**Background**

A maker of X-ray scattering instruments measures liquid samples in a thin glass capillary, filled by hand. Its customers now want to run whole plates of proteins and other perishable samples overnight. We supply this maker and others like it with a cooled benchtop autosampler, sold with their instruments.

**Goals**

- Take two 96-well plates to ANSI/SLAS 1, 2 and 4, or deep-well plates up to 44 mm high; 0.6 kg together.
- Bring 100 µL to the measuring cell, within 1 µL.
- Move from the rinsing place to the farthest well in 2 s.
- Pierce seals that need 30 N, let air into sealed wells, and leave the plate seated.
- Rinse everything that touches the sample.
- Hold samples at 4 °C in a room at 23 °C.
- Carry another module of 640 N on top.

**Constraints**

- At most 350 mm wide, 660 mm deep and 400 mm high when closed; 25 kg.
- Loading from the front. The open cover stands out at most 100 mm, and withstands a 50 N pull.
- 100 to 240 V by an IEC C14 inlet, at most 200 W; RS-232 and a contact port on 9-pin D-sub sockets.
- The cell fits the instrument's holder for an 8 mm round body, at most 100 mm long with its fittings. Its 1 mm capillary is open to rays up to 12° off the beam, and never sees more than 8 bar.
- Waste and condensate leave at the front by hoses of 4 mm bore. No spill may reach live parts.
- 1,000 a year. Dependability counts for more than price, but this is no luxury product.

**Design reasoning**

**1. What the brief asks of the axes**

The outer wells of two plates side by side lie 152.5 mm apart across the case and 99 mm apart in depth. With a rinsing place at the left, the needle travels 190 mm to the farthest well. Piercing takes 30 N, plus whatever holds the plate down. Cooling, liquid and mains share one case, so the layout has to part them.

**2. The tray moves in depth, the needle across**

A gantry could move the needle both ways over fixed plates. It would need about 152.5 x 99 = 15,100 mm² of open space over the cold wells. With a moving tray the needle works along one line, and a clear lid leaves a slot of 25 x 190 = 4,750 mm². Behind that line the tray retreats into a foam tunnel.

A steel bulkhead, 221 mm behind the front, parts the wet side from the electrics. It carries the needle's frame, the syringe and the injection valve. Supply and boards stand on a shelf above the tunnel.

**3. One rail for the carriage, and motors that stand still**

The carriage rides on an 18 mm wide profile rail. A second guide 62 mm higher would fight the first, so the 8 mm rod there only ties the end plates together. It has 1 mm of room all round in the carriage.

A 6.35 mm screw of 12.7 mm lead drives the carriage. At 80 N it needs 80 x 12.7 / 2π = 162 N mm, or about 0.27 N m with friction; the motor holds 0.4 N m. The thrust acts 19 mm above the rail and 19 mm in front of it, so it yaws and pitches the block with 1.5 N m each, against an estimated 4.7 N m.

A lift motor on the carriage would add almost 0.3 kg and a second moving motor lead. Instead a pinion as long as the travel turns in the same end plates as the screw. It has 12 teeth of module 0.8, so 50 N needs 50 x 4.8 = 240 N mm from the same type of motor.

**4. A lift that doesn't jam under the needle**

The rack pulls 33.8 mm behind the needle. In plain bores 26 mm long, friction would take about 2 x 0.2 x 50 x 33.8 / 26 = 26 N of the 50 N. Four ball bushings on two 4 mm rods avoid this. Each bears 50 x 33.8 / 13.6 / 2 = 62 N.

A sprung foot presses the plate down with 4.5 to 13 N. The sample needle slides inside the piercing needle, and air reaches the well between the two.

**5. A tray that can shrink**

The tray runs on two 8 mm rods, 110 mm apart in acetal blocks. Over 20 K the blocks shrink about 0.2 mm more than the aluminium slide. Close bushes on both rods would bind, so two bushes guide the left rod and an open fork rides on the right one.

A belt of 40 mm a turn gives 40 N from 0.25 N m. Tray and plates weigh about 1.3 kg and need a few newtons. The motor hangs below the foam, outside the cold space. Its plate is turned down all round into a drip hood, and a V-ring seals the shaft.

**6. Measuring and protecting the sample**

A 500 µL syringe has a 60 mm stroke. Its 2 mm screw and 2:1 belt give 0.005 mm, or 0.04 µL, a full step. A six-port valve puts a 100 µL loop first in the needle's line and then in the cell's. The syringe motor could break the glass, so a relief valve opens at 7 bar. The needles are rinsed in a blind well, 3 mm across and 35 mm deep, that overflows into a drained cup.

**7. Keeping 4 °C**

With the lid on, the estimate is 21 W of heat, clamping screws included. A compressor is too bulky for that. Two 40 mm Peltier modules pump an estimated 24 W across 45 K. Two fans blow the cold air over the plates, and it returns under the tray. Condensate runs along two gutters to a pan under the cold sink.

**8. A door that goes into the case**

A plain top-hinged door would stand 218 mm out when level. This one also slides in on two acetal shoes, until 87 mm stand out. It rests on ledges when open, and magnets hold it shut.

**9. Processes at 1,000 a year**

- Fascia, cheeks, door and bottle holder: moulded PC-ABS V0, because they combine round corners, grooves and bosses. Draft is 1°, and 0.6° on tall ribs and deep cores; slides free the fascia's upright faces.
- Chassis and flat covers: 1.5 mm sheet, laser-cut and bent. The side panels are pressed, for their flared finger grips.
- Tub and tunnel: moulded closed-cell foam.
- Handle: die-cast zinc, cored from below.
- Mechanism: milled aluminium and acetal, with seats bored in one set-up where they must line up.
- Wetted blocks and drain ports: machined PP.
- Bought: motors, valves, syringe, rail, bearings, belts, fans, supply and sensors.

**10. Leads and hoses**

- A ten-way ribbon and the air tube roll in a loop to the carriage, where clamps keep the pull off the plugs.
- The needle's line has a free turn that pays out with the travel.
- All drain hoses end at a manifold on the floor, so the fascia carries none.

**Assembly**

1. Floor, front and middle feet, drain manifold and ports.
2. Tray unit, built on the bench with its belt clamped and tensioned.
3. Bulkhead, syringe drive and injection drive.
4. Shelf with electrics; rear panel with cooler; rear feet; hood.
5. Needle head. The carriage is run from end to end as the rail's screws are tightened, so that its nut sets the rail parallel.
6. Drip tray, valves, syringe, wash station and tubes.
7. Fascia, side panels, left cheek, door, right cheek, top cover.

For service, the tray motor comes out through the floor, the injection valve from the front, and the side panels with the cheeks in place.

**Check against the brief**

- Plates: met in height. The raised foot clears 49.5 mm above the seat, and the lid 47.5 mm. The pockets have to be widened and lengthened: 86 x 128.3 mm leaves the largest plate, 85.98 x 128.26 mm, only 0.02 and 0.04 mm, and the cold tray shrinks 0.04 and 0.06 mm.
- 0.6 kg: met. With piercing at the outermost well, one rod sags about 0.4 mm.
- 100 µL within 1 µL: to be tested; the step is fine enough, but the needle's bore keeps back 145 x 0.049 = 7 µL, and its 250 mm line another 250 x 0.049 = 12 µL if it is as narrow; the controller has to draw both on top.
- 2 s: to be tested. The carriage takes 190 / 150 = 1.3 s plus ramps, and the tray needs 1.1 s. Lifting the needle out of the wash well first would take up to 60 / 50 = 1.2 s more at the speed of piercing, 2.5 s in all. So the controller raises the unloaded lift at 150 mm/s, which makes 60 / 150 + 1.3 = 1.7 s; two ramps at 2 m/s² add 2 x 0.15 / 2 = 0.15 s, 1.8 s in all. Whether the lift loses steps is to be tested.
- Piercing at 30 N: met by the lift; with 13 N for the foot it takes 43 of 50 N. The tip gives an estimated 0.6 mm at 50 N. The needle isn't shown to hold: its 55 mm of 1.4 mm tube buckles at about 180 N if the seal keeps the tip from slipping, but at 22 N if not, so the foot needs a guide for it.
- Air into sealed wells: provided by a pump; to be tested.
- Plate stays seated: to be tested; about 5 N hold it as the needle leaves.
- Rinsing: to be tested.
- 4 °C: to be tested. The margin is 3 W, and only with the lid on, which the user lifts off to load.
- 640 N on top: to be tested. Each foot block bears 320 / (12 x 1.5) = 18 MPa under the bulkhead's edge; buckling, and the bending of the cover's roof, have to be worked out.
- Size: met; 311 x 593 x 360 mm with finger grips and handle.
- 25 kg: met by estimate, 21 kg.
- Front loading: met, once the lid is off.
- Open door: met only when pushed right in, 87 mm; until then up to 218 mm stand out. No catch holds it in yet; the runners need one.
- 50 N pull: with the door pushed in, the hinge rod holds, as 50 N at one end gives 50 x 13 / 2.65 = 245 MPa, against about 1,000 MPa for spring-hard 301; shoes and runners are to be tested. Pushed at one side the door racks, as there is no room for long shoes; if it jams, a shaft must tie both sides together.
- 200 W: met. Steady running takes 5.2 A x 24 V = 125 W before losses, and the cooler's start 5.9 A x 24 V = 142 W, about 160 W from the mains. An injection during that start would take 190 W before losses, about 215 W from the mains, for 0.15 s. So the controller has the Peltier modules switched off while the injection valve turns; without their 4 A, 3.9 A x 24 V = 94 W remain before losses.
- Mains and data sockets: met; a C14 inlet, a 100 to 240 V supply and two 9-pin D-subs.
- Cell: met; 8 mm round, 88 mm long, open to 15°.
- 8 bar: to be tested; the relief valve is set to 7 bar.
- Waste hoses: met, two barbs for 4 mm hose at the front.
- Spills: to be tested. Drip tray and bulkhead keep most spills in front, though the plunger's arm and the head's belts pass through openings in the bulkhead; supply and boards stand high. Condensate does run behind the bulkhead, in the foam tub and a hose below the electrics; a leak there could reach the tray motor. So its plate is a drip hood, open below, whose sides stand 11 mm clear of the motor and 6 mm of its plug. The shaft is sealed, as water can come down beside it from the tub, and the lead dips under the hood's edge. Splash through the openings would reach the motors and the controller board behind them, so a steel plate stands behind the plunger's arm, and a rib on the right cheek surrounds the belts' pulleys. At the end plate that rib leaves two three-cornered gaps of 11 x 17 mm, which face sideways. What gets past the guards, and how warm the hooded motor runs, is to be tested.
- 1,000 a year: the processes suit it. Price: not costed.

The steppers have no encoders, so a lost step shows only at the next homing. Without power the lift sinks onto the foot's springs. Both keep the head simple, but stay open: the controller has to home between samples, or the steppers need encoders, and the buyer has yet to say whether the lift needs a brake.

design.py (build123d, millimetres) builds the pieces and their assembly, and ends with product, the parts list, where each made piece names the folder of its shop programs. Its other words: bodies: what moves as one, the first standing still; joins: how the copies of a body hold; joints: a tree, each at 0 in the pose drawn; stops: copies that meet at the end of a range; couples: gears, screws, belts and cables; followers: pushed along until they touch; springs: their two ends; cables: drawn only; order: each copy with the way it comes from, and how far; show: about six seconds of the product at work; beside: lies by the product; carries: the load of its use; yearly: how many are made in a year; spec: the ratings, loads, sizes and flows of such a product; drives: what moves each axis; tools: tool points with their payload; unit: two parts of one bought reducer or screw. Part 1 of 6:

FILE: design.py
"""Cooled benchtop autosampler for two 96-well plates, with its flow cell."""

import math
from collections import namedtuple

from build123d import *


X, Y, Z = Vector(1, 0, 0), Vector(0, 1, 0), Vector(0, 0, 1)
LEFT, RIGHT = SIDES = -1, 1

# ---------------------------------------------------------------- case; its datum is the middle of the front, on the bench
HALF, DEPTH, HEIGHT = 150, 510, 360
CORNER = 29
OPENING = HALF - CORNER  # half width between the posts
FOOT, DECK, POST_END, BAND = 8, 101, 182, 330
SEAM, GROOVE, BLEND = 0.5, 0.6, 1  # gap between covers; width of a joint line; edges of the cheeks
T, BEND = 1.5, 3  # sheet, and the outer radius of its bends
WALL = 3
DRAFT, RIB_DRAFT, SHUT_OFF, DIE_DRAFT = 1, 0.6, 3, 3  # degrees on mouldings: walls; tall ribs and deep cores; where steel shuts on steel; die castings
RIB, SKIRT_WALL, POST_WALL = 1.8, 3.5, 2.2  # root of a rib; the fascia's wall under the deck; a post's wall at its foot
INNER = HALF - T
FLOOR, CEILING = FOOT + T, HEIGHT - T
BULKHEAD = 221  # front face
BEHIND = BULKHEAD + T
COVER_END = BULKHEAD - T - SEAM
BACK = DEPTH - T  # outer face of the rear panel
LIP, FOOTING, NUT_LINE, FOOT_WEB, PEG = 16, 22, 12, 4, 4  # flanges of the chassis, feet, and pegs of the cheeks
FOOT_BLOCK, FOOT_BLOCK_W, FOOT_BLOCK_H, FOOT_BLOCK_Y, LEDGE_H = Vector(134, BULKHEAD + T / 2, FLOOR), 12, 35, (-7, 9), 17
PAN_RIM, PAN_RIM_Y = 18, (36, BACK - BEND)  # side flanges of the floor
RETURN_W, BITE = 20, 0.4  # the covers' rear flanges, and the toothed washers that earth them through the paint
PANEL_HOOK, FORK_REACH, LUG_W = 10, 5.5, 14  # a side panel's front flange, and its forks under the cheek's lugs
WINDOW_Y, WINDOW_Z, PANE, PANE_LAP = (53, 153), (201, 297), 2, 5
NOTCH_Y, NOTCH_Z = 169, 299
BLANK_W, BLANK_H, BLANK_Z, BLANK_SCREW = 212, 31, 55, 99
SILL_Y, SILL_EAR = 3.1, 8  # front flange of the floor, and its ears round the blanking plate's screws
PORT_X, PORT_Z, PORT_D, PORT_FACE = {"waste": -131, "condensate": -102}, 22.5, 15.5, 3
PORT_L, PORT_CUP, PORT_CUP_D, PORT_THREAD, PORT_STUD = 23, 12, 12.5, 8, 10
LAMP = Vector(98, 0, 345.5)
GROMMET, GROMMET_HOLE = Vector(-HALF, 52, 345), 13
FLARE_Y, FLARE_L, FLARE_H, FLARE_RISE, FLARE_SCREW = 367, 70, 10, 5.5, (371, 21)  # finger grip at the foot of a side panel
HOLDER, HOLDER_SIZE = Vector(-113, 90.5, DECK), (54, 71, 25)
CELL, CELL_TURN, CELL_D, CELL_L, CELL_WINDOW = Vector(218, -65.5, 4), -35, 8, 68, 12
CELL_SEAT, CELL_NUT_GAP, UNF_D, UNF_PITCH = 7.4, 0.5, 4.83, 0.794  # flat-bottomed 10-32 UNF ports
CELL_WAY, CELL_WAY_D = Vector(HALF, 45, 178), 4  # the cell's capillary leaves by a grommet in the right cheek, clear of the door
RIB_X, RIB_FOOT_X, RIB_KNEES = 141, 145.5, (6, 15)  # front rib of a cheek, which is cut back above the deck
BELT_GUARD_Y, BELT_GUARD_Z = 183, (194, 262.6)  # splash guard on the right cheek, round the head's pulleys
RAIL_Y, RAIL_KNEE, RAIL_LEAN = (52, 145), 111.5, 6  # guides for the cooling lid
LID_T, LID_BEND, LID_H, LID_FRONT, LID_ROOF_END, LID_SILL_H = 3, 6, 50, 21, 145, 41  # it covers deep-well plates
LID_ASIDE = Vector(165, 435, 0)  # where it lies while the plates are loaded
MANIFOLD, MANIFOLD_X, MANIFOLD_T, MANIFOLD_TOP, MANIFOLD_GRIP = Vector(0, PORT_FACE + PORT_L, PORT_Z), (-141, -92), 33, 14, 12
TOP_INLETS = {name: Vector(PORT_X[port], y, MANIFOLD_TOP) for name, port, y in (("waste", "waste", 15), ("return", "waste", 24.5), ("drips", "condensate", 19))}
INLET_SEAT, INLET_NUT_GAP = 8, 1  # flat-bottomed M6 ports
BARB_D, BARB_NECK, BARB_BORE, BARB_L, BARB_HEX, BARB_THREAD, BARB_STUD = 5.2, 4.4, 3, 9, 3, 6, 5  # for silicone hose 4 x 6
WASTE_WAY, DRIP_WAY, RETURN_WAY = Vector(-141.5, 201.5, DECK), Vector(-142.5, 206.5, DECK), Vector(HALF, 216, 40)
CLIP_RISE, CAPILLARY_D, LINE_D = 3, 0.8, 1.6  # clips hold both capillaries and the buffer line
CASE = Vector(0, 0, 0)

# ---------------------------------------------------------------- door; its datum is on the hinge rod, and it is built as it hangs shut
DOOR_SKIN, DOOR_FRAME, DOOR_DROP, DOOR_LIP, DOOR_RELIEF = 3.5, 6, 221, 6, 2.5  # the lower edge rises by so many degrees, and swings clear of the deck
DOOR_IN, DOOR_SPARE = 116, 15
DOOR = Vector(0, DOOR_FRAME / 2 + DOOR_IN, 323)
DOOR_AT = Pos(DOOR) * Rot(-90, 0, 0)
DOOR_WINDOW_X, DOOR_WINDOW_Z = 104, (-138, -14)
DIMPLE_ANGLES, DIMPLE_Z, DIMPLE_PITCH, DIMPLE_COUNT = (16, 35, 54), -206, 16.5, 4
HINGE_D, HINGE_L, SHOE_NOSE, SHOE_END, SHOE_L = 3, 2 * OPENING - 2, 114, 127, 24
HINGE_BORE = HINGE_D + 0.3
LEDGE_X, HORN_X, HORN_L, HORN_T, HORN_RIB, KNUCKLE_X = 110, 104.5, 26, 4, 8, 101
RUNNER_X, RUNNER_Z, RUNNER_END, RUNNER_T = SHOE_END + 0.3, (DOOR.Z - DOOR_FRAME / 2, DOOR.Z + DOOR_FRAME / 2 + 0.4), DOOR.Y + DOOR_SPARE + SHOE_L, (2.6, 1.8)  # the shoe's groove, and the ribs below and above it
POST_CORE_TOP = RUNNER_Z[0] - WALL
CHEEK_GATE_Y, CHEEK_GATE_W, CHEEK_GATE_T = 108, 12, 1.5  # in the lower edge, over a pocket of the deck
CATCH_X, CATCH_Z, CATCH_H, MAGNET_D, MAGNET_T = 115.5, 222, 10, 6, 3  # a stop on each post
REED, REED_MAGNET_D, REED_MAGNET_L = Vector(60, 8, DECK - WALL), 3, 12
REED_MAGNET = Vector(REED.X, DOOR_SKIN - DOOR_FRAME / 2 + REED_MAGNET_D / 2, 4.5 - DOOR_DROP)  # lies parallel to the reed
HANDLE_L, HANDLE_W, HANDLE_FOOT, HANDLE_SCREW, HANDLE_Z = 206, 20, 2, 97, -207
BOW_L, BOW_W, BOW_H, BOW_T, GRIP_L = 180, 13.5, 18, 4.5, 84
BOW_WALL, BOW_CORE_END = 2, 78  # both ends are cored from below

# ---------------------------------------------------------------- tray axis; its datum is under the tray's middle, at the height of the rods
TRAY = Vector(24, 100.5, 80)
TRAY_RANGE = [-5, 160]
PLATE_L, PLATE_W, PLATE_H, WELL_PITCH = 127.76, 85.48, 14.35, 9  # ANSI/SLAS 1, 2 and 4
POCKET_L, POCKET_W, POCKET_DEPTH, POCKET_R, POCKET_LEAD = 128.3, 86, 3, 1.6, 1.5  # ANSI/SLAS 1 allows corners down to R1.58
PLATE_PITCH = POCKET_W + 2 * POCKET_LEAD + 0.5
TRAY_HALF, TRAY_Y, TRAY_Z = 90, (-68.5, 74), (16.5, 25.5)
PLATE_SEAT = TRAY_Z[1] - POCKET_DEPTH
PLATE_Y = (PLATE_L - POCKET_L) / 2  # pushed against the front of its pocket
THRUST_BODY, THRUST_PIN_D, THRUST_PIN_H, THRUST_PRELOAD = 10, 5, 7, 0.4
THRUST_PIN_Y = PLATE_Y + PLATE_L / 2 + THRUST_PIN_D / 2 - THRUST_PRELOAD
ROD, ROD_BORE, BUSH, BUSH_L = 8, 8.05, 10, 10
FORK_X, FORK_HALF, FORK_L, FORK_SLOT, FORK_SCREW_X = (28, 45, 64), 8, 20, 8.08, 34  # rides on the right rod: ends of its tail and jaws
FLOAT = 1  # room beside that rod
TRAY_ROD_X, SLIDE_HALF, SLIDE_L, BRIDGE_Z = 55, 65, 50, -2
BLOCK_T, BLOCK_TOP, BUFFER, SHORT_BUFFER = 12, 10, 6, 2
BLOCK_Y = (TRAY_RANGE[0] - SLIDE_L / 2 - SHORT_BUFFER - BLOCK_T / 2, TRAY_RANGE[1] + SLIDE_L / 2 + SHORT_BUFFER + BLOCK_T / 2)
IDLER_Y, TRAY_BELT_SPAN, TRAY_BELT_Z = -60, 290, -7
TRAY_MOTOR_Y = IDLER_Y + TRAY_BELT_SPAN
TRAY_HOME_X, TRAY_HOME_Z, POST_D = -25, 3, 16
BLOCK_POST, BLOCK_TOWER, BELT_CLAMP_Z = 20, 12, -12.5  # widths round a rod and round the sensors; underside of the clamp
BED_Z, BED_HALF, BED_Y = -28, 80, (-80, 384)  # top of the steel bed under the foam
TUB_HALF, TUB_WALL, TUB_FLOOR, TUB_FRONT, TUB_TOP, TUB_CORNER = 104, 12, 12, -86.5, 23, 22
TUB_INNER, TUB_BOTTOM = TUB_HALF - TUB_WALL, BED_Z + TUB_FLOOR
KERB_H, KERB_HALF, KERB_L, GUTTER_X, GUTTER_W, GUTTER_START, GUTTER_FALL = 4, 76, 22, 83, 12, -55, 4
PAN_Y, PAN_H, SPOUT_L = (335, 397), 5, 13
PAN_Z = TUB_BOTTOM - GUTTER_FALL - PAN_H
MOTOR_PLATE, MOTOR_SKIRT, MOTOR_STUD_Y = (34, 39), 32, 30  # half sizes, and the depth of the turned-down edges
TUB_END = BACK - T - TRAY.Y
TUNNEL_FRONT, TUNNEL_TOP, LINTEL = 69.5, 92, 15
DRAIN, WIRE_WAY, BED_WAY_Z = (-30, 350), (TRAY_HOME_X, -62), 24  # holes through foam and bed; the leads are sealed in theirs with putty
SAMPLE_WAY_Z, SAMPLE_DROP_X, CHEEK_CLIP_Z, CHEEK_CLIP_Y = 351.5, 133, 309, (190, 120)  # the sample line passes above and behind all that the head reaches
# each clip's place, the way that its tube runs, and the way that its face looks
TUBE_CLIPS = {"bulkhead": [*[(Vector(x, BULKHEAD, SAMPLE_WAY_Z), X, -Y) for x in (26, 72, 120)], (Vector(SAMPLE_DROP_X, BULKHEAD, CHEEK_CLIP_Z + 12), Z, -Y)],
              "cheek": [(Vector(HALF - WALL, y, CHEEK_CLIP_Z), Y, -X) for y in CHEEK_CLIP_Y], "bed": [(Vector(TRAY.X + BED_HALF, 160, RETURN_WAY.Z), Y, X)]}

# ---------------------------------------------------------------- needle head; its datum is on the needle, half-way between screw and pinion
HEAD = Vector(-90, 158, 228)
CARRIAGE_RANGE, LIFT_TRAVEL, NEEDLE_TRAVEL, STRIPPER_TRAVEL = [-2, 198], 60, 35, 40
SHAFT_Y, SHAFT_Z, GUIDE_Y, GUIDE_Z = 39, 11, 47, 32
ROD_ROOM = 1  # the rod ties the end plates together, and passes through the carriage with so much room all round
BUMPER_AT, BUMPER_D, BUMPER_STEM, BUMPER_STEM_L, BUMPER_SQUEEZE = (50, -6), 8, 3, 6, 0.2  # close to the screw, so that a stall doesn't twist the rail's block
# miniature profile rail, wide size 18, with a short block: the rail's face, its screws' pitch and seats, and the block's size, height over the seat and screws
TRACK_Z, TRACK_W, TRACK_H, TRACK_L, TRACK_PITCH, TRACK_SEAT = -30, 18, 7, 232, 30, 2.5
RIDER_W, RIDER_L, RIDER_H, RIDER_GAP, RIDER_HOLES, RIDER_THREAD, RIDER_GRIP = 30, 26.5, 12, 3, 21, 3, 5.5
CARRIAGE_HALF, CARRIAGE_Y, EAR_Y, FIN_Z, HOME_FIN_T = 13, (28, 55), 15, 54, 1.5
FRAME_X = (HEAD.X + CARRIAGE_RANGE[0] - CARRIAGE_HALF - BUFFER, HEAD.X + CARRIAGE_RANGE[1] + CARRIAGE_HALF + SHORT_BUFFER)
FRAME = Vector(sum(FRAME_X) / 2, HEAD.Y, HEAD.Z)
SPAN = (FRAME_X[1] - FRAME_X[0]) / 2
WEB_Y, CHANNEL_Z, CHANNEL_LIP = BULKHEAD - T - HEAD.Y, (-51, 73), 21
RIDER_Y = WEB_Y - RIDER_H
END_T, END_HALF_H, END_SCREW_Z = 7, 40, 22
JOURNAL, BEARING_D, BEARING_W, CLIP_GROOVE, CLIP_W = 5, 16, 5, 4, 0.75  # bearing 625, clip DIN 6799 4
SCREW_D, SCREW_LEAD, NUT_FLANGE, NUT_SCREW = 6.35, 12.7, 3.5, 7.5
MODULE, TEETH, SHIFT, BACKLASH = 0.8, 12, 0.5, 0.06
PINION_D = MODULE * (TEETH + 2 + 2 * SHIFT)
RACK_W, RACK_DEPTH = 6, 12
RACK_LINE = SHAFT_Y - MODULE * (TEETH / 2 + SHIFT)
RACK_BACK = RACK_LINE + MODULE - RACK_DEPTH
LIFT_ROD, LIFT_ROD_AT, CLOSE_BORE, LIFT_BUSH, LIFT_BUSH_L = 4, (8.5, 21), 4.05, 8, 12  # ball bushings LM4UU
LIFT_X, LIFT_Y, LIFT_STEP_Y, LIFT_FRONT_Z, LIFT_REAR_Z = (-19, 20), (-33, 27), 10, (1, 21), (13, 39)
CARRIAGE_Z = (LIFT_REAR_Z[0] - LIFT_TRAVEL - 6, LIFT_REAR_Z[1] + 7)
LIFT_HOME_Z, AIR_Z, SEAL_Z, PLATE_SENSOR_AT, PLATE_SENSOR_L = -1.5, 12.5, 19, (15, -14), 24
HEAD_BOARD = HEAD + Z * CARRIAGE_Z[1]
NEEDLE_MOTOR_Y, NEEDLE_LEAD, HOLDER_ROD_AT = -22, 2, (-9, -8.5)
NEEDLE_HOLDER_X, NEEDLE_HOLDER_Y, HOLDER_ARM_Y = (-17, 5.5), (-32, 5), -13  # the flag lies on the arm's front, away from the syringe valve
NEEDLE_HOLDER_Z = (LIFT_FRONT_Z[1] + NEEDLE_TRAVEL, LIFT_FRONT_Z[1] + NEEDLE_TRAVEL + 14)
FLAG_T, FLAG_CLEAR = 1, 2
NEEDLE_HOME = Vector(LIFT_X[0], HOLDER_ARM_Y - FLAG_T / 2, 17)
TIP_Z, PIERCING_L = -73, 62  # the raised tip clears labware 47 high
STRIPPER_X, STRIPPER_Y, STRIPPER_ROD, STRIPPER_T = 10, 5, 3, 3
SPRING_D, SPRING_WIRE, SPRING_COILS, SPRING_FREE = 5.4, 0.5, 46, 96
SPRING_FITTED = LIFT_FRONT_Z[0] - TIP_Z
WASH = Vector(HEAD.X, HEAD.Y, DECK)
WASH_LANDING = HEAD.Z + TIP_Z - STRIPPER_T - (LIFT_TRAVEL - STRIPPER_TRAVEL) - DECK
WASH_X, WASH_HALF, WASH_CAP, WASH_SHIELD = (-11, 9), 7, 9, 11
WASH_CUP_D, WASH_CUP, WASH_WELL_D, WASH_WELL, WASH_DRAIN_X, WASH_DRAIN_D = 15, 5, 3, 35, -5.5, 4
WASH_FOOT_Y, WASH_FOOT_Z, WASH_BRACKET_Z = 26, (-22, -6), (66, 95)
# the head's leads: four lanes hang in a loop from a clamp on the carriage to one on the lift, and the ribbon and the air tube end in a jaw
LANES = {"needle motor": (24, 2), "needle home": (27, 1.6), "plate": (30, 1.6), "air": (33, 2)}  # x and diameter
LOOP_Y, LOOP_BOTTOM, COMB_END, COMB_W, LIFT_COMB_Z, CLAMP_T = (8.5, -7.5), -44, 35.5, 6, (-5, 0), 2
JAW_X, JAW_Z, JAW_RIBBON_Y, JAW_AIR_Y, RIBBON_T, RIBBON_W = (22, 25), 65, 38.5, 41.5, 0.9, 9

# ---------------------------------------------------------------- motors, belts and sensors
NEMA17, NEMA17_L, NEMA17_HOLES, NEMA17_PILOT, NEMA17_SHAFT = 42.3, 40, 31, 22, 24
NEMA8, NEMA8_L, NEMA8_HOLES, NEMA8_PILOT = 20.3, 30, 16, 15
BELT_PITCH, BELT_W, BELT_T, PULLEY_L, BELT_PLANE, HUB_SCREW = 2, 6, 0.5, 15, 4.5, 12  # GT2
TENSION = 3  # length of the slots that tension a belt
BELT_FITTING = 4  # the slots of the head's motors run so much further forward, so that their belts pass over the pulleys' flanges
PULLEY_X = FRAME_X[1] + END_T + 1
MOTOR_FACE_X, MOTOR_Z, HEAD_BELT_SPAN = PULLEY_X + PULLEY_L - NEMA17_SHAFT, 22, 70
MOTOR_Y = HEAD.Y + SHAFT_Y + math.sqrt(HEAD_BELT_SPAN**2 - (MOTOR_Z - SHAFT_Z) ** 2)
BRACKET_BACK, BRACKET_TOP, BRACKET_EAR_Z = MOTOR_Y + 30, HEAD.Z + 46, (218, 260)
SLOT_SENSOR_HOLES, SLOT_SENSOR_BASE, PROBE_L = 9.5, 2.5, 16
PROBE_GAP, TARGET_D, TARGET_L = 0.5, 5, 8  # the inductive sensors switch at 1.5 on steel, so each aluminium slide carries a steel pin
TARGET_RISE = SHORT_BUFFER - PROBE_GAP
CARRIAGE_HOME = Vector(HEAD.X - CARRIAGE_HALF, BULKHEAD - T, HEAD.Z + FIN_Z)

# ---------------------------------------------------------------- syringe unit; its datum is on the syringe, at the plunger clip
PUMP = Vector(-123, 183, 171)
STROKE, PUMP_LEAD, BORE = 60, 2, 3.26  # 500 uL
BARREL_Z, COLLAR_Z, VALVE_Z, PORT_LEVEL, VALVE_D, NECK_D = (15, 88), 98, (102, 121), 113, 18, 14
VALVE_PORTS = {"buffer": 315, "wash": 225, "waste": 135}
HOUSING_Z, HOUSING_HALF, HOUSING_FRONT, NECK_TOP = (131, 163), 16.5, -20, 141
GEARED_EARS, COUPLING_Z, STEM_FLAT, NECK_FOOT, DIMPLE = 21, (143, 160), 2, 122, 1.5
ARM_HALF, ARM_TIP, ARM_Z, KNOB_D, KNOB_H, PLUNGER_D = 5, -6, (-8, 6), 5, 7, 2.4
KNOB_TOP = ARM_Z[1] + BEND - T
KNOB_FLOAT = 0.5  # the plunger's knob finds its own place in the arm, by so much each way
# valve housing and syringe drive are dowelled to holes of the bulkhead that are reamed in one jig, so the knob arrives within 0.3
DOWEL_D, DOWEL_L, DOWEL_SLIP = 3, 8, 3.05
PUMP_SCREW_Y, PUMP_ROD_X, PUMP_SLIDE_Z, PUMP_NUT_SCREW = 56, 19, (-24, 6), 8
PUMP_PLATE_X, PUMP_PLATE_END, PUMP_HOME_AT, PUMP_BELT_SPAN = (-22, 29), 74, (22, 66), 49.6
PUMP_TOP, PUMP_BOTTOM = PUMP_SLIDE_Z[1], PUMP_SLIDE_Z[0] - STROKE - BUFFER
PUMP_MOTOR_Y = PUMP_SCREW_Y + PUMP_BELT_SPAN
DOWELS = {"Valve housing-1": ([PUMP + Vector(s * 11, BULKHEAD - PUMP.Y, sum(HOUSING_Z) / 2 + s * 10) for s in SIDES], -Y),
          "Pump top plate-1": ([PUMP + Vector(22, BEHIND - PUMP.Y, PUMP_TOP + END_T / 2)], Y), "Pump bottom plate-1": ([PUMP + Vector(22, BEHIND - PUMP.Y, PUMP_BOTTOM - END_T / 2)], Y)}
LINE_CLIP = PUMP + Vector(HOUSING_HALF, -2, sum(HOUSING_Z) / 2)  # holds the buffer line behind the needle holder

# ---------------------------------------------------------------- injection valve; its datum is on its axis, on the bulkhead
VALVE = Vector(10, BULKHEAD, 333)
INJECTOR_D, INJECTOR_L, INJECTOR_EARS, INJECTOR_TURN, NUT_TILT = 30, 31, 21, 60, 25
MOUNT_L, STOP_PIN_D, STOP_PIN_Y, STOP_PIN_REACH, GEARBOX_HOLES, GEARBOX_ANGLES = 30, 3, 9, 18, 15.5, (30, 150, 270)
DRIVE_SHAFT, DRIVE_FLAT, MOUNT_BORE, INJECTOR_PILOT = 6, 2.5, 17, 4.5
DRIP_X, DRIP_FRONT, DRIP_Z, DRIP_WALL = (-95, 108), 171, (306, 315), 2
DRIP_SPOUT, DRIP_SPOUT_L, DRIP_SPOUT_SLOPE = Vector(-85, 196.5, DRIP_Z[0] + 1.5), 16, 40
DRIP_SPOUT_WAY = (-X).rotate(Axis.Y, -DRIP_SPOUT_SLOPE)
RELIEF, RELIEF_SIZE, RELIEF_PORT_Z = Vector(-90, BULKHEAD, 342), (14, 16, 24), 6
HOOK = Vector(-55, BULKHEAD, 340)

# ---------------------------------------------------------------- cooler; its datum is on the rear panel's outer face
COOLER = Vector(TRAY.X, BACK, 112)
COOLED_DEPTH = 575
PELTIER, PELTIER_T, PELTIER_X, PELTIER_LEAD_X, COLD_BLOCK_T, PLUG_T = 40, 3.8, 25.2, 8, 12.7, 15
CLAMP_Z = 25  # each module lies between two screws, in line with the fins
SINK_BASE, SINK_H, FIN_T, FIN_PITCH = 6.5, 36.5, 1.2, 4.2  # the same for both sinks
HOT_HALF, HOT_L, HOT_FINS, HOT_SCREW_GAP, HOT_EAR, HOT_FAN, HOT_FAN_T, HOT_FAN_HOLES = 75, 124, 30, 9, 69, 120, 25, 105
COLD_HALF, COLD_L, COLD_FINS, COLD_SCREW_GAP, COLD_FAN, COLD_FAN_T, COLD_FAN_HOLES = 85, 70, 41, 6, 60, 15, 50
COLD_FACE = -PELTIER_T - COLD_BLOCK_T
HOOD_HALF, HOOD_Z, HOOD_BACK = 84, (-70, 88), COOLED_DEPTH - BACK - 2.5
# the baffle is measured from the tray's datum
BAFFLE_Y, BAFFLE_Z, BAFFLE_LEG_END = (BLOCK_Y[1] - BLOCK_T / 2, BACK + COLD_FACE - SINK_H - 2.5 - TRAY.Y), (BLOCK_TOP, TUNNEL_TOP - LINTEL - SEAM), 330
APRON_HALF, APRON_Z, APRON_END, TONGUE_L = TUB_INNER - 1, BAFFLE_Z[0] + 2 * T, BAFFLE_Y[0] + 1, 14
COLD_FANS = [Vector(s * (COLD_FAN + 1) / 2, BAFFLE_Y[1] - T, 46) for s in SIDES]
AIR_SENSOR, BAFFLE_WAY = Vector(TRAY_HOME_X, BLOCK_Y[0] - BLOCK_T / 2, -7), Vector(76, BAFFLE_Y[1], 67)
FIN_SENSOR = Vector(-38, COLD_FACE - SINK_BASE / 2, COLD_L / 2)
# With the lid on, 4 C in a room of 23 takes 19 W: 10 through the foam, 4 through the lid, 2 by the needle's slot and 3 for the fans. The clamping screws lead 2 W more into the cold sink.
# At 12 V and 3.3 A each module pumps 12 W across 45 K. The hot sink, 0.2 m2 at 0.18 K/W, then runs 19 K over the room, and the cold one, 0.17 m2 at 0.18 K/W, stays at 0.5 C.

# ---------------------------------------------------------------- electrics
SHELF_Z, SHELF_X, SHELF_FLANGE_END, SHELF_FLANGE_H = 177, (-90, 146), 92, 44
SHELF_TOP, STANDOFF, BOARD_T = SHELF_Z + T, 8, 1.6
CONTROLLER, CONTROLLER_SIZE = Vector(83, 398, SHELF_Z + STANDOFF), (110, 190)
COOLER_BOARD, COOLER_BOARD_SIZE = Vector(-30, 473, SHELF_Z + STANDOFF), (84, 56)
BOARD_INSET = 5
SUPPLY, SUPPLY_SIZE, SUPPLY_HOLES, SUPPLY_THREAD = Vector(-32.5, 336, SHELF_TOP), (115, 215, 30), (50, 150), 4  # the case of the RSP-200 class
TERMINALS, TERMINAL_PITCH, TERMINAL_Z = 9, 9.5, 16
AIR_PUMP, AIR_PUMP_HOLES = Vector(45, 263, SHELF_TOP), 30
INLET, INLET_CUT, INLET_HOLES = Vector(-100, BACK, 250), (28, 48), 20
DSUBS, DSUB_HOLES, DSUB_HOLE_D = [Vector(x, BACK, 255) for x in (55, 100)], 12.5, 3.1
DSUB_CUT, DSUB_CUT_R, DSUB_SLANT = (20.5, 11.4), 3.3, 10  # D-sub shell size E, mounted from behind
JACK_D, JACK_PITCH, JACK_HEX, JACK_STUD = 2.845, 0.635, 4.75, 6.35  # jack posts 4-40 UNC
EARTH = Vector(-100, BACK, 205)
HARNESS_WAY, HARNESS_HOLE, HOSE_WAY = Vector(20, BULKHEAD, 288), 16, Vector(PORT_X["condensate"], BULKHEAD, BED_WAY_Z)
HARNESS_LANES = {"carriage home": -1.5, "ribbon": 1, "air": 3.5}
LEAD_WAY, VALVE_WAY, HOOD_WAY, COLD_WAY = Vector(-131, BULKHEAD, 55), Vector(PUMP.X, BULKHEAD, 345), Vector(-10, BACK, 189), Vector(20, 484, SHELF_TOP)
BED_WAYS = [Vector(TRAY.X - BED_HALF, TRAY.Y + y, BED_WAY_Z) for y in (WIRE_WAY[1], TRAY_MOTOR_Y, DRAIN[1])]
# sheets with a grommet: the way that the face looks, and the places on it
GROMMETS = {"top cover": (-X, [GROMMET]), "bed": (-X, BED_WAYS), "bed top": (Z, [TRAY + Vector(*WIRE_WAY, BED_Z)]),
            "bulkhead": (-Y, [LEAD_WAY, VALVE_WAY, HOSE_WAY, LAMP + Y * BULKHEAD]), "shelf": (Z, [COLD_WAY]), "rear panel": (Y, [HOOD_WAY]), "baffle": (Y, [TRAY + BAFFLE_WAY])}
# the middle of each socket on its board
CONTROLLER_SOCKETS = {
    "valve": (-48, -72), "syringe": (-48, -53), "syringe home": (-48, -39), "tray": (-48, -25), "tray home": (-48, -12), "door": (-48, 12), "power": (-48, 45), "link": (-48, 72),
    "air pump": (-38, -87), "carriage home": (-26, -87), "load": (-13, -87), "inject": (-1, -87), "lamp": (15, -87), "injector": (27, -87),
    "carriage": (48, -72), "lift": (48, -50), "head": (48, -24), "serial": (-28, 86), "contacts": (17, 86)}
COOLER_SOCKETS = {"power": (17, -15), "link": (34, 0), "cold side": (-15.5, 18), "hot side": (HOOD_WAY.X - COOLER_BOARD.X - 6, 18), "air": (-26, -15)}
VH_PITCH, VH_WAYS = 3.96, {"cold side": 8, "hot side": 6}  # JST VH, pin 1 at the left
HEAD_SOCKETS = {"ribbon": (19.5, 29), "needle motor": (32, 18), "needle home": (32, 27), "plate": (32, 36), "lift home": (32, 45)}

# ---------------------------------------------------------------- screws; set screws and those on moving parts get thread locker
PITCH = {2: 0.4, 3: 0.5, 4: 0.7, 5: 0.8, 6: 1, 8: 1.25}
CLEARANCE = {2: 2.4, 3: 3.4, 4: 4.5}
HEADS = {"ISO7380": "Button screw", "ISO4762": "Cap screw", "ISO10642": "Countersunk screw", "ISO4026": "Set screw"}
INSERT_D, INSERT_L, CLINCH_HOLE, STANDOFF_D = 4, 4, {3: 4.2, 4: 5.4}, 4.2
PRESS, SOFT_PRESS, BEARING_PRESS = 0.03, 0.06, 0.015  # interference between metals, with a polymer, and at outer rings

# way: where the shank points; grip: from the head to the thread that takes it; seat: an insert or clinch nut, and the copy that holds it
Fixing = namedtuple("Fixing", "standard d length way grip heads body seat")


def fixing(size, way, grip, datum, heads, body="frame", insert=None, clinch=None):
    standard, thread = size.split(" M")
    d, length = map(int, thread.split("x"))
    seat = ("Insert", insert) if insert else (f"Clinch nut M{d}", clinch) if clinch else None
    return Fixing(standard, d, length, way, grip, [datum + Vector(h) for h in heads], body, seat)


def square(pitch):
    return [(a * pitch / 2, b * pitch / 2) for a in SIDES for b in SIDES]


def polar(r, angle):
    return r * math.cos(math.radians(angle)), r * math.sin(math.radians(angle))


def board_holes(size, middle_row=False):
    return [(a * (size[0] / 2 - BOARD_INSET), b * (size[1] / 2 - BOARD_INSET)) for a in SIDES for b in ((-1, 0, 1) if middle_row else SIDES)]


NAME = {LEFT: "left", RIGHT: "right"}
CHEEK = {LEFT: "Left cheek-1", RIGHT: "Right cheek-1"}
CHEEK_LUGS = [(136.5, 150), (140.5, 268)]  # a screw below and a peg above
TRAY_PULLEY_TOP = TRAY_BELT_Z + BELT_PLANE
IDLER_W = 8.5
PUMP_PULLEY_Z = PUMP_TOP + END_T + 1
CONTROLLER_HOLES, COOLER_BOARD_HOLES = board_holes(CONTROLLER_SIZE, True), board_holes(COOLER_BOARD_SIZE)
CLAMP_X, NEEDLE_MOTOR_WEB = 11, 5.8

FIX = {
    "front feet": fixing("ISO7380 M4x8", Z, FOOT_WEB, CASE, [(s * 128, 50, FOOT - FOOT_WEB) for s in SIDES], clinch="Floor-1"),
    "middle feet": fixing("ISO7380 M4x12", Z, FOOT_WEB + T, CASE, [(s * FOOT_BLOCK.X, FOOT_BLOCK.Y, FOOT - FOOT_WEB) for s in SIDES]),
    "foot blocks": fixing("ISO7380 M4x8", Y, T, CASE, [(s * FOOT_BLOCK.X, BULKHEAD, FLOOR + LEDGE_H + z) for s in SIDES for z in (5, 13.5)]),
    "rear feet": fixing("ISO7380 M4x10", Z, FOOT_WEB + T, CASE, [(s * 120, BACK - NUT_LINE, FOOT - FOOT_WEB) for s in SIDES], clinch="Rear panel-1"),
    "bed": fixing("ISO7380 M4x6", Z, T, CASE, [(TRAY.X + s * (BED_HALF + 10), y, FOOT) for s in SIDES for y in (85, 435)], clinch="Bed-1"),
    "bulkhead": fixing("ISO7380 M4x6", Z, T, CASE, [(-94, BULKHEAD + NUT_LINE, FOOT)], clinch="Bulkhead-1"),
    "rear panel": fixing("ISO7380 M4x6", Z, T, CASE, [(s * 40, BACK - NUT_LINE, FOOT) for s in SIDES], clinch="Rear panel-1"),
    "shelf front": fixing("ISO7380 M4x6", Y, T, CASE, [(x, BULKHEAD, 213) for x in (-54, 66)], clinch="Shelf-1"),
    "shelf rear": fixing("ISO7380 M4x6", -Y, T, CASE, [(x, BACK, 190) for x in (-48, 120)], clinch="Shelf-1"),
    "channel": fixing("ISO7380 M4x6", Y, T, CASE, [(x, BULKHEAD - T, z) for z, xs in ((227, (-40, 80)), (272, (-40, 100))) for x in xs], clinch="Bulkhead-1"),
    "motor bracket": fixing("ISO7380 M4x6", -Z, T, CASE, [(MOTOR_FACE_X + 14, MOTOR_Y + s * 16, SHELF_TOP + T) for s in SIDES], clinch="Shelf-1"),
    "bracket ear": fixing("ISO7380 M4x6", Y, T, CASE, [(MOTOR_FACE_X - 18, BULKHEAD, z) for z in (BRACKET_EAR_Z[0] + 7, BRACKET_EAR_Z[1] - 8)], clinch="Motor bracket-1"),
    "blanking plate": fixing("ISO7380 M3x8", Y, SILL_Y, CASE, [(s * BLANK_SCREW, 0, BLANK_Z) for s in SIDES], clinch="Floor-1"),
    "bottle holder": fixing("ISO10642 M3x8", -Z, WALL, HOLDER, [(0, s * 22, WALL) for s in SIDES], insert="Fascia-1"),
    "wash station": fixing("ISO7380 M3x10", X, T, WASH, [(WASH_X[0] - T, y, sum(WASH_FOOT_Z) / 2) for y in (12, 21)]),
    "wash bracket": fixing("ISO7380 M3x6", Y, T, CASE, [(WASH.X, BULKHEAD - T, z) for z in (WASH_BRACKET_Z[0] + 7, WASH_BRACKET_Z[1] - 7)], clinch="Bulkhead-1"),
    "manifold": fixing("ISO4762 M3x16", -Z, MANIFOLD_GRIP, CASE, [(sum(MANIFOLD_X) / 2, MANIFOLD.Y + y, FLOOR + MANIFOLD_GRIP) for y in (7, MANIFOLD_T - 7)], clinch="Floor-1"),
    "top rear": fixing("ISO7380 M3x6", -Y, T + BITE, CASE, [(x, DEPTH + BITE, 342) for x in (-138, 0, 138)], clinch="Rear panel-1"),
    "handle": fixing("ISO7380 M3x10", -Z, HANDLE_FOOT + DOOR_SKIN + 0.5, DOOR, [(s * HANDLE_SCREW, HANDLE_Z, DOOR_FRAME / 2 + HANDLE_FOOT) for s in SIDES], "door"),
    "tray motor": fixing("ISO7380 M3x5", -Z, T, TRAY, [(a, TRAY_MOTOR_Y + b, BED_Z - T) for a, b in square(NEMA17_HOLES)]),
    "tray pulley": fixing("ISO4026 M3x5", -X, 0, TRAY, [(7.5, TRAY_MOTOR_Y, TRAY_PULLEY_TOP - HUB_SCREW)], "tray rotor"),
    "idler post": fixing("ISO7380 M4x6", Z, T, TRAY, [(0, IDLER_Y, BED_Z - T)]),
    "idler": fixing("ISO4762 M3x14", -Z, IDLER_W, TRAY, [(0, IDLER_Y, TRAY_BELT_Z + IDLER_W / 2)]),
    "rod blocks": fixing("ISO7380 M4x10", Z, T, TRAY, [(s * 40, y, BED_Z - T) for y in BLOCK_Y for s in SIDES]),
    "tray rods": fixing("ISO4026 M3x6", -Z, 0, TRAY, [(s * TRAY_ROD_X, y, BLOCK_TOP) for y in BLOCK_Y for s in SIDES]),
    "belt clamp": fixing("ISO4762 M3x16", -Z, 10, TRAY, [(CLAMP_X, s * 10, BRIDGE_Z + 10) for s in SIDES], "tray"),
    "rod fork": fixing("ISO7380 M3x12", Z, FORK_HALF + BRIDGE_Z, TRAY, [(FORK_SCREW_X, s * FORK_L / 4, -FORK_HALF) for s in SIDES], "tray"),
    "apron": fixing("ISO7380 M3x6", -Y, T, TRAY, [(s * 70, TRAY_Y[1] + T, sum(TRAY_Z) / 2) for s in SIDES], "tray"),
    "tray": fixing("ISO10642 M4x12", -Z, PLATE_SEAT - TRAY_Z[0], TRAY, [(a * 36, b * 15, PLATE_SEAT) for a in SIDES for b in SIDES], "tray"),
    "end plates": fixing("ISO7380 M3x8", -Y, T, FRAME, [(a * (SPAN + END_T / 2), WEB_Y + T, b * END_SCREW_Z) for a in SIDES for b in SIDES]),
    "guide rod": fixing("ISO4026 M3x10", -Y, 0, FRAME, [(s * (SPAN + END_T / 2), GUIDE_Y + ROD / 2 + 10, GUIDE_Z) for s in SIDES]),
    "rail": fixing("ISO4762 M3x6", Y, TRACK_SEAT, FRAME, [((k - 3.5) * TRACK_PITCH, WEB_Y - TRACK_SEAT, TRACK_Z) for k in range(8)], clinch="Channel-1"),
    "rail block": fixing("ISO4762 M3x8", Y, RIDER_GRIP, HEAD, [(0, RIDER_Y - RIDER_GRIP, TRACK_Z + s * RIDER_HOLES / 2) for s in SIDES], "carriage"),
    "carriage home": fixing("ISO7380 M3x6", Y, SLOT_SENSOR_BASE, CARRIAGE_HOME, [(0, -SLOT_SENSOR_BASE, s * SLOT_SENSOR_HOLES) for s in SIDES], clinch="Channel-1"),
    "carriage nut": fixing("ISO7380 M3x8", X, NUT_FLANGE, HEAD, [(-CARRIAGE_HALF - NUT_FLANGE, SHAFT_Y, -SHAFT_Z + s * NUT_SCREW) for s in SIDES], "carriage"),
    "head motors": fixing("ISO7380 M3x5", -X, T, CASE, [(MOTOR_FACE_X + T, MOTOR_Y + a, HEAD.Z + s * MOTOR_Z + b) for s in SIDES for a, b in square(NEMA17_HOLES)]),
    "screw pulley": fixing("ISO4026 M3x5", Y, 0, CASE, [(PULLEY_X + HUB_SCREW, HEAD.Y + SHAFT_Y - 7.5, HEAD.Z - SHAFT_Z)], "carriage screw"),
    "pinion pulley": fixing("ISO4026 M3x5", Y, 0, CASE, [(PULLEY_X + HUB_SCREW, HEAD.Y + SHAFT_Y - 7.5, HEAD.Z + SHAFT_Z)], "lift pinion"),
    "carriage pulley": fixing("ISO4026 M3x5", -Y, 0, CASE, [(PULLEY_X + HUB_SCREW, MOTOR_Y + 7.5, HEAD.Z - MOTOR_Z)], "carriage rotor"),
    "lift pulley": fixing("ISO4026 M3x5", -Y, 0, CASE, [(PULLEY_X + HUB_SCREW, MOTOR_Y + 7.5, HEAD.Z + MOTOR_Z)], "lift rotor"),
    "head board": fixing("ISO4762 M2x8", -Z, BOARD_T + CLAMP_T, HEAD_BOARD, [(9, y, BOARD_T + CLAMP_T) for y in (27, 33)], "carriage"),
    "lift clamp": fixing("ISO7380 M3x8", -X, CLAMP_T, HEAD, [(LIFT_X[1] + CLAMP_T, -25, 11)], "lift"),
    "rack": fixing("ISO7380 M3x18", Y, RACK_BACK - LIFT_STEP_Y, HEAD, [(0, LIFT_STEP_Y, z) for z in (25, 35)], "lift"),
    "needle motor": fixing("ISO4762 M2x8", -Z, NEEDLE_MOTOR_WEB, HEAD, [(a, NEEDLE_MOTOR_Y + b, LIFT_FRONT_Z[0] + NEEDLE_MOTOR_WEB) for a, b in square(NEMA8_HOLES)], "lift"),
    "holder rod": fixing("ISO4026 M3x8", X, 0, HEAD, [(LIFT_X[0], HOLDER_ROD_AT[1], LIFT_FRONT_Z[0] + 7)], "lift"),
    "needle home": fixing("ISO7380 M3x8", X, SLOT_SENSOR_BASE, HEAD + NEEDLE_HOME, [(-SLOT_SENSOR_BASE, s * SLOT_SENSOR_HOLES, 0) for s in SIDES], "lift"),
    "needle nut": fixing("ISO4762 M2x8", -Z, 2.5, HEAD, [(0, NEEDLE_MOTOR_Y + s * 6, NEEDLE_HOLDER_Z[1] + 2.5) for s in SIDES], "needle"),
    "flag": fixing("ISO4762 M2x5", Y, FLAG_T, HEAD, [(NEEDLE_HOLDER_X[0] + 3, HOLDER_ARM_Y - FLAG_T, sum(NEEDLE_HOLDER_Z) / 2 + s * 3.5) for s in SIDES], "needle"),
    "pump top": fixing("ISO7380 M3x8", Y, T, PUMP, [(x, BULKHEAD - PUMP.Y, PUMP_TOP + END_T / 2) for x in (-12, 12)]),
    "pump bottom": fixing("ISO7380 M3x8", Y, T, PUMP, [(x, BULKHEAD - PUMP.Y, PUMP_BOTTOM - END_T / 2) for x in (-12, 12)]),
    "pump guard": fixing("ISO7380 M3x6", -Y, T, PUMP, [(x, PUMP_PLATE_END + T, PUMP_BOTTOM - END_T / 2) for x in (-12, 12)]),
    "pump rod": fixing("ISO4026 M3x6", -X, 0, PUMP, [(PUMP_PLATE_X[1], PUMP_SCREW_Y, z) for z in (PUMP_TOP + END_T / 2, PUMP_BOTTOM - END_T / 2)]),
    "pump motor": fixing("ISO7380 M3x10", -Z, END_T, PUMP, [(a, PUMP_MOTOR_Y + b, PUMP_TOP + END_T) for a, b in square(NEMA17_HOLES)]),
    "pump nut": fixing("ISO7380 M3x10", Z, NUT_FLANGE, PUMP, [(0, PUMP_SCREW_Y + s * PUMP_NUT_SCREW, PUMP_SLIDE_Z[0] - NUT_FLANGE) for s in SIDES], "plunger"),
    "pump pulley": fixing("ISO4026 M3x5", -X, 0, PUMP, [(7.5, PUMP_MOTOR_Y, PUMP_PULLEY_Z + HUB_SCREW)], "syringe rotor"),
    "large pulley": fixing("ISO4026 M3x5", -X, 0, PUMP, [(7.5, PUMP_SCREW_Y, PUMP_PULLEY_Z + HUB_SCREW)], "syringe screw"),
    "plunger clip": fixing("ISO7380 M3x8", Y, T, PUMP, [(0, ARM_TIP - T, ARM_Z[0] + 3.5)], "plunger"),
    "valve housing": fixing("ISO7380 M3x8", -Y, T, PUMP, [(0, BEHIND - PUMP.Y, z) for z in (HOUSING_Z[0] + 7, HOUSING_Z[1] - 7)]),
    "valve neck": fixing("ISO4026 M3x10", Y, 0, PUMP, [(0, DIMPLE - NECK_D / 2 - 10, HOUSING_Z[0] + z) for z in (2.8, 7.4)]),
    "valve coupling": fixing("ISO4026 M3x3", Y, 0, PUMP, [(0, -STEM_FLAT - 3, z) for z in (COUPLING_Z[0] + 3.5, COUPLING_Z[1] - 3.5)], "syringe valve"),
    "valve motor": fixing("ISO7380 M3x6", -Z, 1, PUMP, [(*polar(GEARED_EARS, a), HOUSING_Z[1] + 1) for a in (55, 125)]),
    "relief valve": fixing("ISO7380 M3x6", -Y, T, RELIEF, [(0, T, s * RELIEF_PORT_Z) for s in SIDES]),
    "injector": fixing("ISO7380 M3x10", Y, 4 + T, VALVE, [(s * INJECTOR_EARS, -4, 0) for s in SIDES]),
    "valve mount": fixing("ISO7380 M3x8", Y, T, VALVE, [(s * INJECTOR_EARS, 0, -12) for s in SIDES]),
    "gearmotor": fixing("ISO4762 M3x8", Y, 5, VALVE, [(x, T + MOUNT_L - 5, z) for x, z in (polar(GEARBOX_HOLES, a) for a in GEARBOX_ANGLES)]),
    "injector coupling": fixing("ISO4026 M4x5", -Z, 0, VALVE, [(0, y, DRIVE_FLAT + 5) for y in (16.5, 22)], "injection valve"),
    "drip tray": fixing("ISO7380 M3x6", Y, WALL, CASE, [(x, BULKHEAD - WALL, DRIP_Z[1] + 5) for x in (-75, 75)], clinch="Bulkhead-1"),
    "hook": fixing("ISO7380 M3x6", Y, T, HOOK, [(-12, -T, 2)], clinch="Bulkhead-1"),

    "hot sink": fixing("ISO7380 M3x10", -Y, SINK_BASE, COOLER, [(a * HOT_EAR, SINK_BASE, b * 30) for a in SIDES for b in SIDES], clinch="Rear panel-1"),
    "cooler clamp": fixing("ISO4762 M4x30", -Y, SINK_BASE + 0.5 - COLD_FACE, COOLER, [(a * PELTIER_X, SINK_BASE + 0.5, b * CLAMP_Z) for a in SIDES for b in SIDES]),
    "hot fan": fixing("ISO7380 M4x10", -Y, T, COOLER, [(a, HOOD_BACK, b) for a, b in square(HOT_FAN_HOLES)]),
    "cold fans": fixing("ISO7380 M3x18", Y, COLD_FAN_T, TRAY, [at + Vector(a, -COLD_FAN_T, b) for at in COLD_FANS for a, b in square(COLD_FAN_HOLES)], clinch="Air baffle-1"),
    "hood": fixing("ISO7380 M3x6", -Y, T + BITE, COOLER, [(s * 60, T + BITE, z) for s in SIDES for z in (HOOD_Z[0] - 10, HOOD_Z[1] + 10)], clinch="Rear panel-1"),
    "controller": fixing("ISO7380 M3x6", -Z, BOARD_T, CONTROLLER, [(x, y, BOARD_T) for x, y in CONTROLLER_HOLES]),
    "cooler board": fixing("ISO7380 M3x6", -Z, BOARD_T, COOLER_BOARD, [(x, y, BOARD_T) for x, y in COOLER_BOARD_HOLES]),
    "supply": fixing("ISO7380 M4x5", Z, T, SUPPLY, [(a * SUPPLY_HOLES[0] / 2, b * SUPPLY_HOLES[1] / 2, -T) for a in SIDES for b in SIDES]),
    "air pump": fixing("ISO7380 M3x6", -Z, WALL, AIR_PUMP, [(0, s * AIR_PUMP_HOLES, WALL) for s in SIDES], clinch="Shelf-1"),
    "inlet": fixing("ISO7380 M3x6", -Y, WALL, INLET, [(s * INLET_HOLES, WALL, 0) for s in SIDES], clinch="Rear panel-1"),
}
for side in SIDES:
    FIX |= {
        f"{NAME[side]} fascia": fixing("ISO7380 M3x6", X * -side, T, CASE, [(side * HALF, 207, 19)], clinch="Floor-1"),
        f"{NAME[side]} flare": fixing("ISO7380 M3x6", X * -side, T, CASE, [(side * HALF, *FLARE_SCREW)], clinch="Floor-1"),
        f"{NAME[side]} panel": fixing("ISO7380 M3x6", -Y, T + BITE, CASE, [(side * 138, DEPTH + BITE, z) for z in (40, 165, 310)], clinch="Rear panel-1"),
        f"{NAME[side]} cheek": fixing("ISO7380 M3x8", Y, WALL + T, CASE, [(side * CHEEK_LUGS[0][0], BULKHEAD - T - WALL, CHEEK_LUGS[0][1])], clinch="Bulkhead-1"),
        f"{NAME[side]} band": fixing("ISO7380 M3x6", X * -side, T, CASE, [(side * HALF, 80, 344)], insert=CHEEK[side]),
    }
EARTHED = ("hood", "left panel", "right panel", "top rear")


# ================================================================ features
PLANES = {"X": Plane.YZ, "Y": Plane.XZ, "Z": Plane.XY}
WAYS = {"X": X, "Y": Y, "Z": Z}
Hole = namedtuple("Hole", "kind at way d depth through lead pitch")


def both(half):
    return -half, half


def facing(at, way):
    """A place at a point, with its z along a way."""
    way = Vector(way).normalized()
    across = X if abs(way.X) < 0.9 else Y
    return Plane(Vector(at), x_dir=across - way * across.dot(way), z_dir=way).location


def outline(*corners):
    """A polygon; a corner's third number is its radius."""
    clockwise = sum(a[0] * b[1] - a[1] * b[0] for a, b in zip(corners, corners[1:] + corners[:1])) < 0
    with BuildSketch() as sketch:
        Polygon(*[c[:2] for c in (corners[::-1] if clockwise else corners)], align=None)
        for c in (c for c in corners if len(c) == 3):
            fillet(sketch.vertices().sort_by_distance((*c[:2], 0))[0], c[2])
    return sketch.sketch


def oblong(u, v, r=0):
    return outline(*[(a, b, r) if r else (a, b) for a, b in ((u[0], v[0]), (u[1], v[0]), (u[1], v[1]), (u[0], v[1]))])


def slots(centres, length, width, turn=0):
    with BuildSketch() as sketch:
        with Locations(*centres):
            SlotCenterToCenter(length, width, rotation=turn)
    return sketch.sketch


def prism(sketch, axis, span, mode=Mode.ADD):
    """Extrudes a sketch along an axis; it is drawn in y z, x z or x y."""
    extrude((PLANES[axis] * sketch).moved(Location(WAYS[axis] * min(span))), abs(span[1] - span[0]), dir=WAYS[axis], mode=mode)


def lean(depth, angle=DRAFT):
    return abs(depth) * math.tan(math.radians(angle))


def drafted(sketch, axis, span, angle=DRAFT, mode=Mode.ADD):
    """Extrudes a sketch from the first end of a span to the second; it narrows on the way by the draft."""
    way = WAYS[axis] * math.copysign(1, span[1] - span[0])
    for face in (PLANES[axis] * sketch).moved(Location(WAYS[axis] * span[0])).faces():
        extrude(face if face.normal_at().dot(way) > 0 else -face, abs(span[1] - span[0]), dir=way, taper=angle, mode=mode)


def block(x, y, z, mode=Mode.ADD):
    with Locations((min(x), min(y), min(z))):
        Box(abs(x[1] - x[0]), abs(y[1] - y[0]), abs(z[1] - z[0]), align=Align.MIN, mode=mode)


def boss(at, way, d, length, mode=Mode.ADD):
    with Locations(facing(at, way)):
        Cylinder(d / 2, length, align=(Align.CENTER, Align.CENTER, Align.MIN), mode=mode)


def turned(profile, at=(0, 0, 0), way=Z, mode=Mode.ADD):
    """Revolves (radius, height) points about a way."""
    revolve((Plane.XZ * outline(*profile)).moved(facing(at, way)), Axis(Vector(at), Vector(way)), mode=mode)


def chamfered(d, span, c=0.4):
    """Profile of a plain round piece."""
    (low, high), r = span, d / 2
    return [(0, low), (r - c, low), (r, low + c), (r, high - c), (r - c, high), (0, high)]


def flange(a, b, out, up, height, t=T, bend=BEND):
    """A bend and its wall. a to b is the corner of the outer faces; the sheet ends one bend short of it."""
    a, b = Vector(a), Vector(b)
    with BuildSketch(Plane(a, x_dir=out, z_dir=out.cross(up))) as section:
        with BuildLine():
            RadiusArc((-bend, 0), (0, bend), -bend)
            Polyline((0, bend), (0, height), (-t, height), (-t, bend))
            RadiusArc((-t, bend), (-bend, t), bend - t)
            Line((-bend, t), (-bend, 0))
        make_face()
    extrude(section.sketch, (b - a).length, dir=(b - a).normalized())


def point(d):
    """Height of the point of a 140 degree drill."""
    return d / 2 * math.tan(math.radians(20))


def tap_drill(d, pitch):
    return round(20 * (d - pitch)) / 20


def hole(kind, at, way, d, depth, through=True, lead=0, pitch=0):
    """A hole that is drilled, reamed, tapped, counterbored or bored from its mouth; lead is the chamfer there. A port is a thread that ends on a flat seat for a ferrule."""
    sink(Hole(kind, Vector(at), Vector(way).normalized(), d, depth, through, lead, pitch or (PITCH[d] if kind in ("tap", "port") else 0)))


def lead_in(at, way, d, lead=0.3):
    """The chamfer at the far mouth of a through hole."""
    hole("chamfer", at, way, d, lead + 0.1, lead=lead)


def sink(feature):
    kind, at, way, d, depth, through, lead, pitch = feature
    r, core, run_out = d / 2, tap_drill(d, pitch) if pitch else d - 0.2, 3 * pitch or 1
    profile = [(0, 0), *([(r + lead, 0), (r, lead)] if lead else [(r, 0)])]
    if kind == "port":
        profile += [(r, depth - run_out), (core / 2, depth - run_out), (core / 2, depth), (0, depth)]
    elif through or kind in ("counterbore", "bore"):
        profile += [(r, depth), (0, depth)]
    elif kind == "drill":
        profile += [(r, depth), (0, depth + point(d))]
    else:
        profile += [(r, depth), (core / 2, depth), (core / 2, depth + run_out), (0, depth + run_out + point(core))]
    turned(profile, at, way, Mode.SUBTRACT)


def mouths(key, datum, start, only=None):
    """Where the screws of a fixing are, that far from their heads, about a piece's datum."""
    return [h + FIX[key].way * start - datum for h in FIX[key].heads[only or slice(None)]]


def passes(key, datum, thick, start=0, d=None, only=None):
    """Clearance holes for a fixing."""
    f = FIX[key]
    for at in mouths(key, datum, start, only):
        hole("drill", at, f.way, d or CLEARANCE[f.d], thick, lead=(2.24 * f.d - CLEARANCE[f.d]) / 2 if f.standard == "ISO10642" else 0)


def takes(key, datum, thick=None, only=None):
    """The threads, insert holes or clinch holes that take a fixing: through that thickness, or blind."""
    f = FIX[key]
    for at in mouths(key, datum, f.grip, only):
        if not f.seat:
            hole("tap", at, f.way, f.d, thick or math.ceil(f.length - f.grip + 1.5 * PITCH[f.d]), through=bool(thick))
        else:
            boss(at, f.way, INSERT_D if f.seat[0] == "Insert" else CLINCH_HOLE[f.d], thick or INSERT_L + 2, Mode.SUBTRACT)


def dowel_seats(host):
    """The pins are pressed in until they stand out by the bulkhead's thickness."""
    places, way = DOWELS[host]
    for at in places:
        hole("ream", at - PUMP, way, DOWEL_D - PRESS, DOWEL_L - T, through=False, lead=0.2)


def insert_bosses(key, datum, d=8, length=8):
    for at in mouths(key, datum, FIX[key].grip):
        turned([(0, 0), (d / 2, 0), (d / 2 - lean(length), length), (0, length)], at, FIX[key].way)


def spigot(at, way, length=BARB_L):
    """A tapered hose spigot, with a bead that is low enough to strip from its mould."""
    neck, bead = BARB_NECK / 2 + 0.2, BARB_NECK / 2 + 0.3
    turned([(0, 0), (BARB_D / 2, 0), (neck, length - 4), (bead, length - 3), (BARB_NECK / 2, length), (0, length)], at, way)


def grommet_holes(sheet, datum=CASE):
    way, places = GROMMETS[sheet]
    for at in places:
        boss(at - datum, -way, GROMMET_HOLE, T, Mode.SUBTRACT)


FIRST, FIRST_TWO, SECOND = slice(0, 1), slice(0, 2), slice(1, 2)


# ================================================================ chassis
def make_floor():
    """Pan on which all stands; its side flanges run on under the bulkhead and past the rear feet, and its front flange holds the fascia."""
    inner, outer, top, sill = BLANK_SCREW - SILL_EAR, BLANK_SCREW + SILL_EAR, BLANK_Z + SILL_EAR, BLANK_Z - BLANK_H / 2 + 4
    port_x, port_z = PORT_X["condensate"] + PORT_D / 2 + 4, PORT_Z + PORT_D / 2 + 2
    with BuildPart() as floor:
        half = [(INNER - BEND, SILL_Y + BEND, 22), (INNER - BEND, BACK)]
        prism(outline(*half, *[(-c[0], *c[1:]) for c in half[::-1]]), "Z", (FOOT, FLOOR))
        flange((port_x, SILL_Y, FOOT), (outer, SILL_Y, FOOT), -Y, Z, port_z - FOOT)
        prism(outline((-outer, port_z, 3), (outer, port_z), (outer, top, 4), (inner, top, 4), (inner, sill, 3), (-inner, sill, 3), (-inner, top, 4), (-outer, top, 4)), "Y", (SILL_Y, SILL_Y + T))
        takes("blanking plate", CASE, T)
        for s in SIDES:
            flange(*[(s * INNER, y, FOOT) for y in PAN_RIM_Y], X * s, Z, PAN_RIM)
            takes(f"{NAME[s]} fascia", CASE, T)
            takes(f"{NAME[s]} flare", CASE, T)
        # the tray's motor comes out, and its belt is tensioned, from below
        prism(Pos(TRAY.X, TRAY.Y + TRAY_MOTOR_Y) * oblong(both(MOTOR_PLATE[0] + 4), both(MOTOR_PLATE[1] + 3), 4), "Z", (FOOT, FLOOR), Mode.SUBTRACT)
        boss((TRAY.X, TRAY.Y + IDLER_Y, FOOT), Z, 12, T, Mode.SUBTRACT)
        takes("front feet", CASE, T)
        passes("middle feet", CASE, T, FOOT_WEB)
        passes("rear feet", CASE, T, FOOT_WEB)
        takes("manifold", CASE, T)
        for key in ("bed", "bulkhead", "rear panel"):
            passes(key, CASE, T)
    return floor.part


def make_foot_block():
    """Leads what is stacked on the top from the bulkhead's edge straight down into a foot."""
    (front, back), half = FOOT_BLOCK_Y, FOOT_BLOCK_W / 2
    with BuildPart() as part:
        prism(outline((front, 0), (back, 0), (back, FOOT_BLOCK_H), (T / 2, FOOT_BLOCK_H), (T / 2, LEDGE_H), (front, LEDGE_H)), "X", both(half))
        takes("foot blocks", FOOT_BLOCK, back - T / 2, slice(2, 4))
        takes("middle feet", FOOT_BLOCK, only=SECOND)
    return part.part


def make_bed():
    """Hat section that carries the foam tub and the tray drive."""
    low = FLOOR - TRAY.Z
    with BuildPart() as bed:
        block(both(BED_HALF - BEND), BED_Y, (BED_Z - T, BED_Z))
        for s in SIDES:
            flange((s * BED_HALF, BED_Y[0], BED_Z), (s * BED_HALF, BED_Y[1], BED_Z), X * s, -Z, BED_Z - low - BEND)
            flange((s * (BED_HALF - T), BED_Y[0], low), (s * (BED_HALF - T), BED_Y[1], low), -Z, X * s, 20)
        prism(slots([(0, IDLER_Y)], TENSION, CLEARANCE[4], 90), "Z", (BED_Z - T, BED_Z), Mode.SUBTRACT)
        prism(Pos(0, TRAY_MOTOR_Y) * oblong(both(NEMA17_HOLES / 2 + 4), both(NEMA17_HOLES / 2 + 4), 4), "Z", (BED_Z - T, BED_Z), Mode.SUBTRACT)  # pulley and screws of the motor
        prism(oblong((0, MOTOR_PLATE[0] + 4), (TRAY_MOTOR_Y - 3, TRAY_MOTOR_Y + 3), 2), "Z", (BED_Z - T, BED_Z), Mode.SUBTRACT)  # leads water over the right edge of the motor's plate, away from the plug
        for s in SIDES:
            boss((0, TRAY_MOTOR_Y + s * MOTOR_STUD_Y, BED_Z), -Z, 4, T, Mode.SUBTRACT)
        boss((*DRAIN, BED_Z), -Z, 14, T, Mode.SUBTRACT)
        grommet_holes("bed", TRAY)
        grommet_holes("bed top", TRAY)
        takes("bed", TRAY, T)
        passes("rod blocks", TRAY, T)
    return bed.part


def make_motor_plate():
    """Carries the tray's motor, and hangs on two studs under the bed, so that both come out from below. Its turned-down edges make it a drip hood; silicone on the motor's face seals the pilot and the screws."""
    top, (half, end) = BED_Z - T, MOTOR_PLATE
    with BuildPart() as plate:
        prism(Pos(0, TRAY_MOTOR_Y) * oblong(both(half - BEND), both(end - BEND)), "Z", (top - T, top))
        for s in SIDES:
            flange(*[(s * half, TRAY_MOTOR_Y + y, top) for y in both(end - BEND - 1)], X * s, -Z, MOTOR_SKIRT)
            flange(*[(x, TRAY_MOTOR_Y + s * end, top) for x in both(half - BEND - 1)], Y * s, -Z, MOTOR_SKIRT)
        boss((0, TRAY_MOTOR_Y, top), -Z, NEMA17_PILOT + 0.4, T, Mode.SUBTRACT)  # NEMA 17 face
        passes("tray motor", TRAY, T)
        for s in SIDES:
            boss((0, TRAY_MOTOR_Y + s * MOTOR_STUD_Y, top), -Z, CLEARANCE[4], T, Mode.SUBTRACT)
    return plate.part
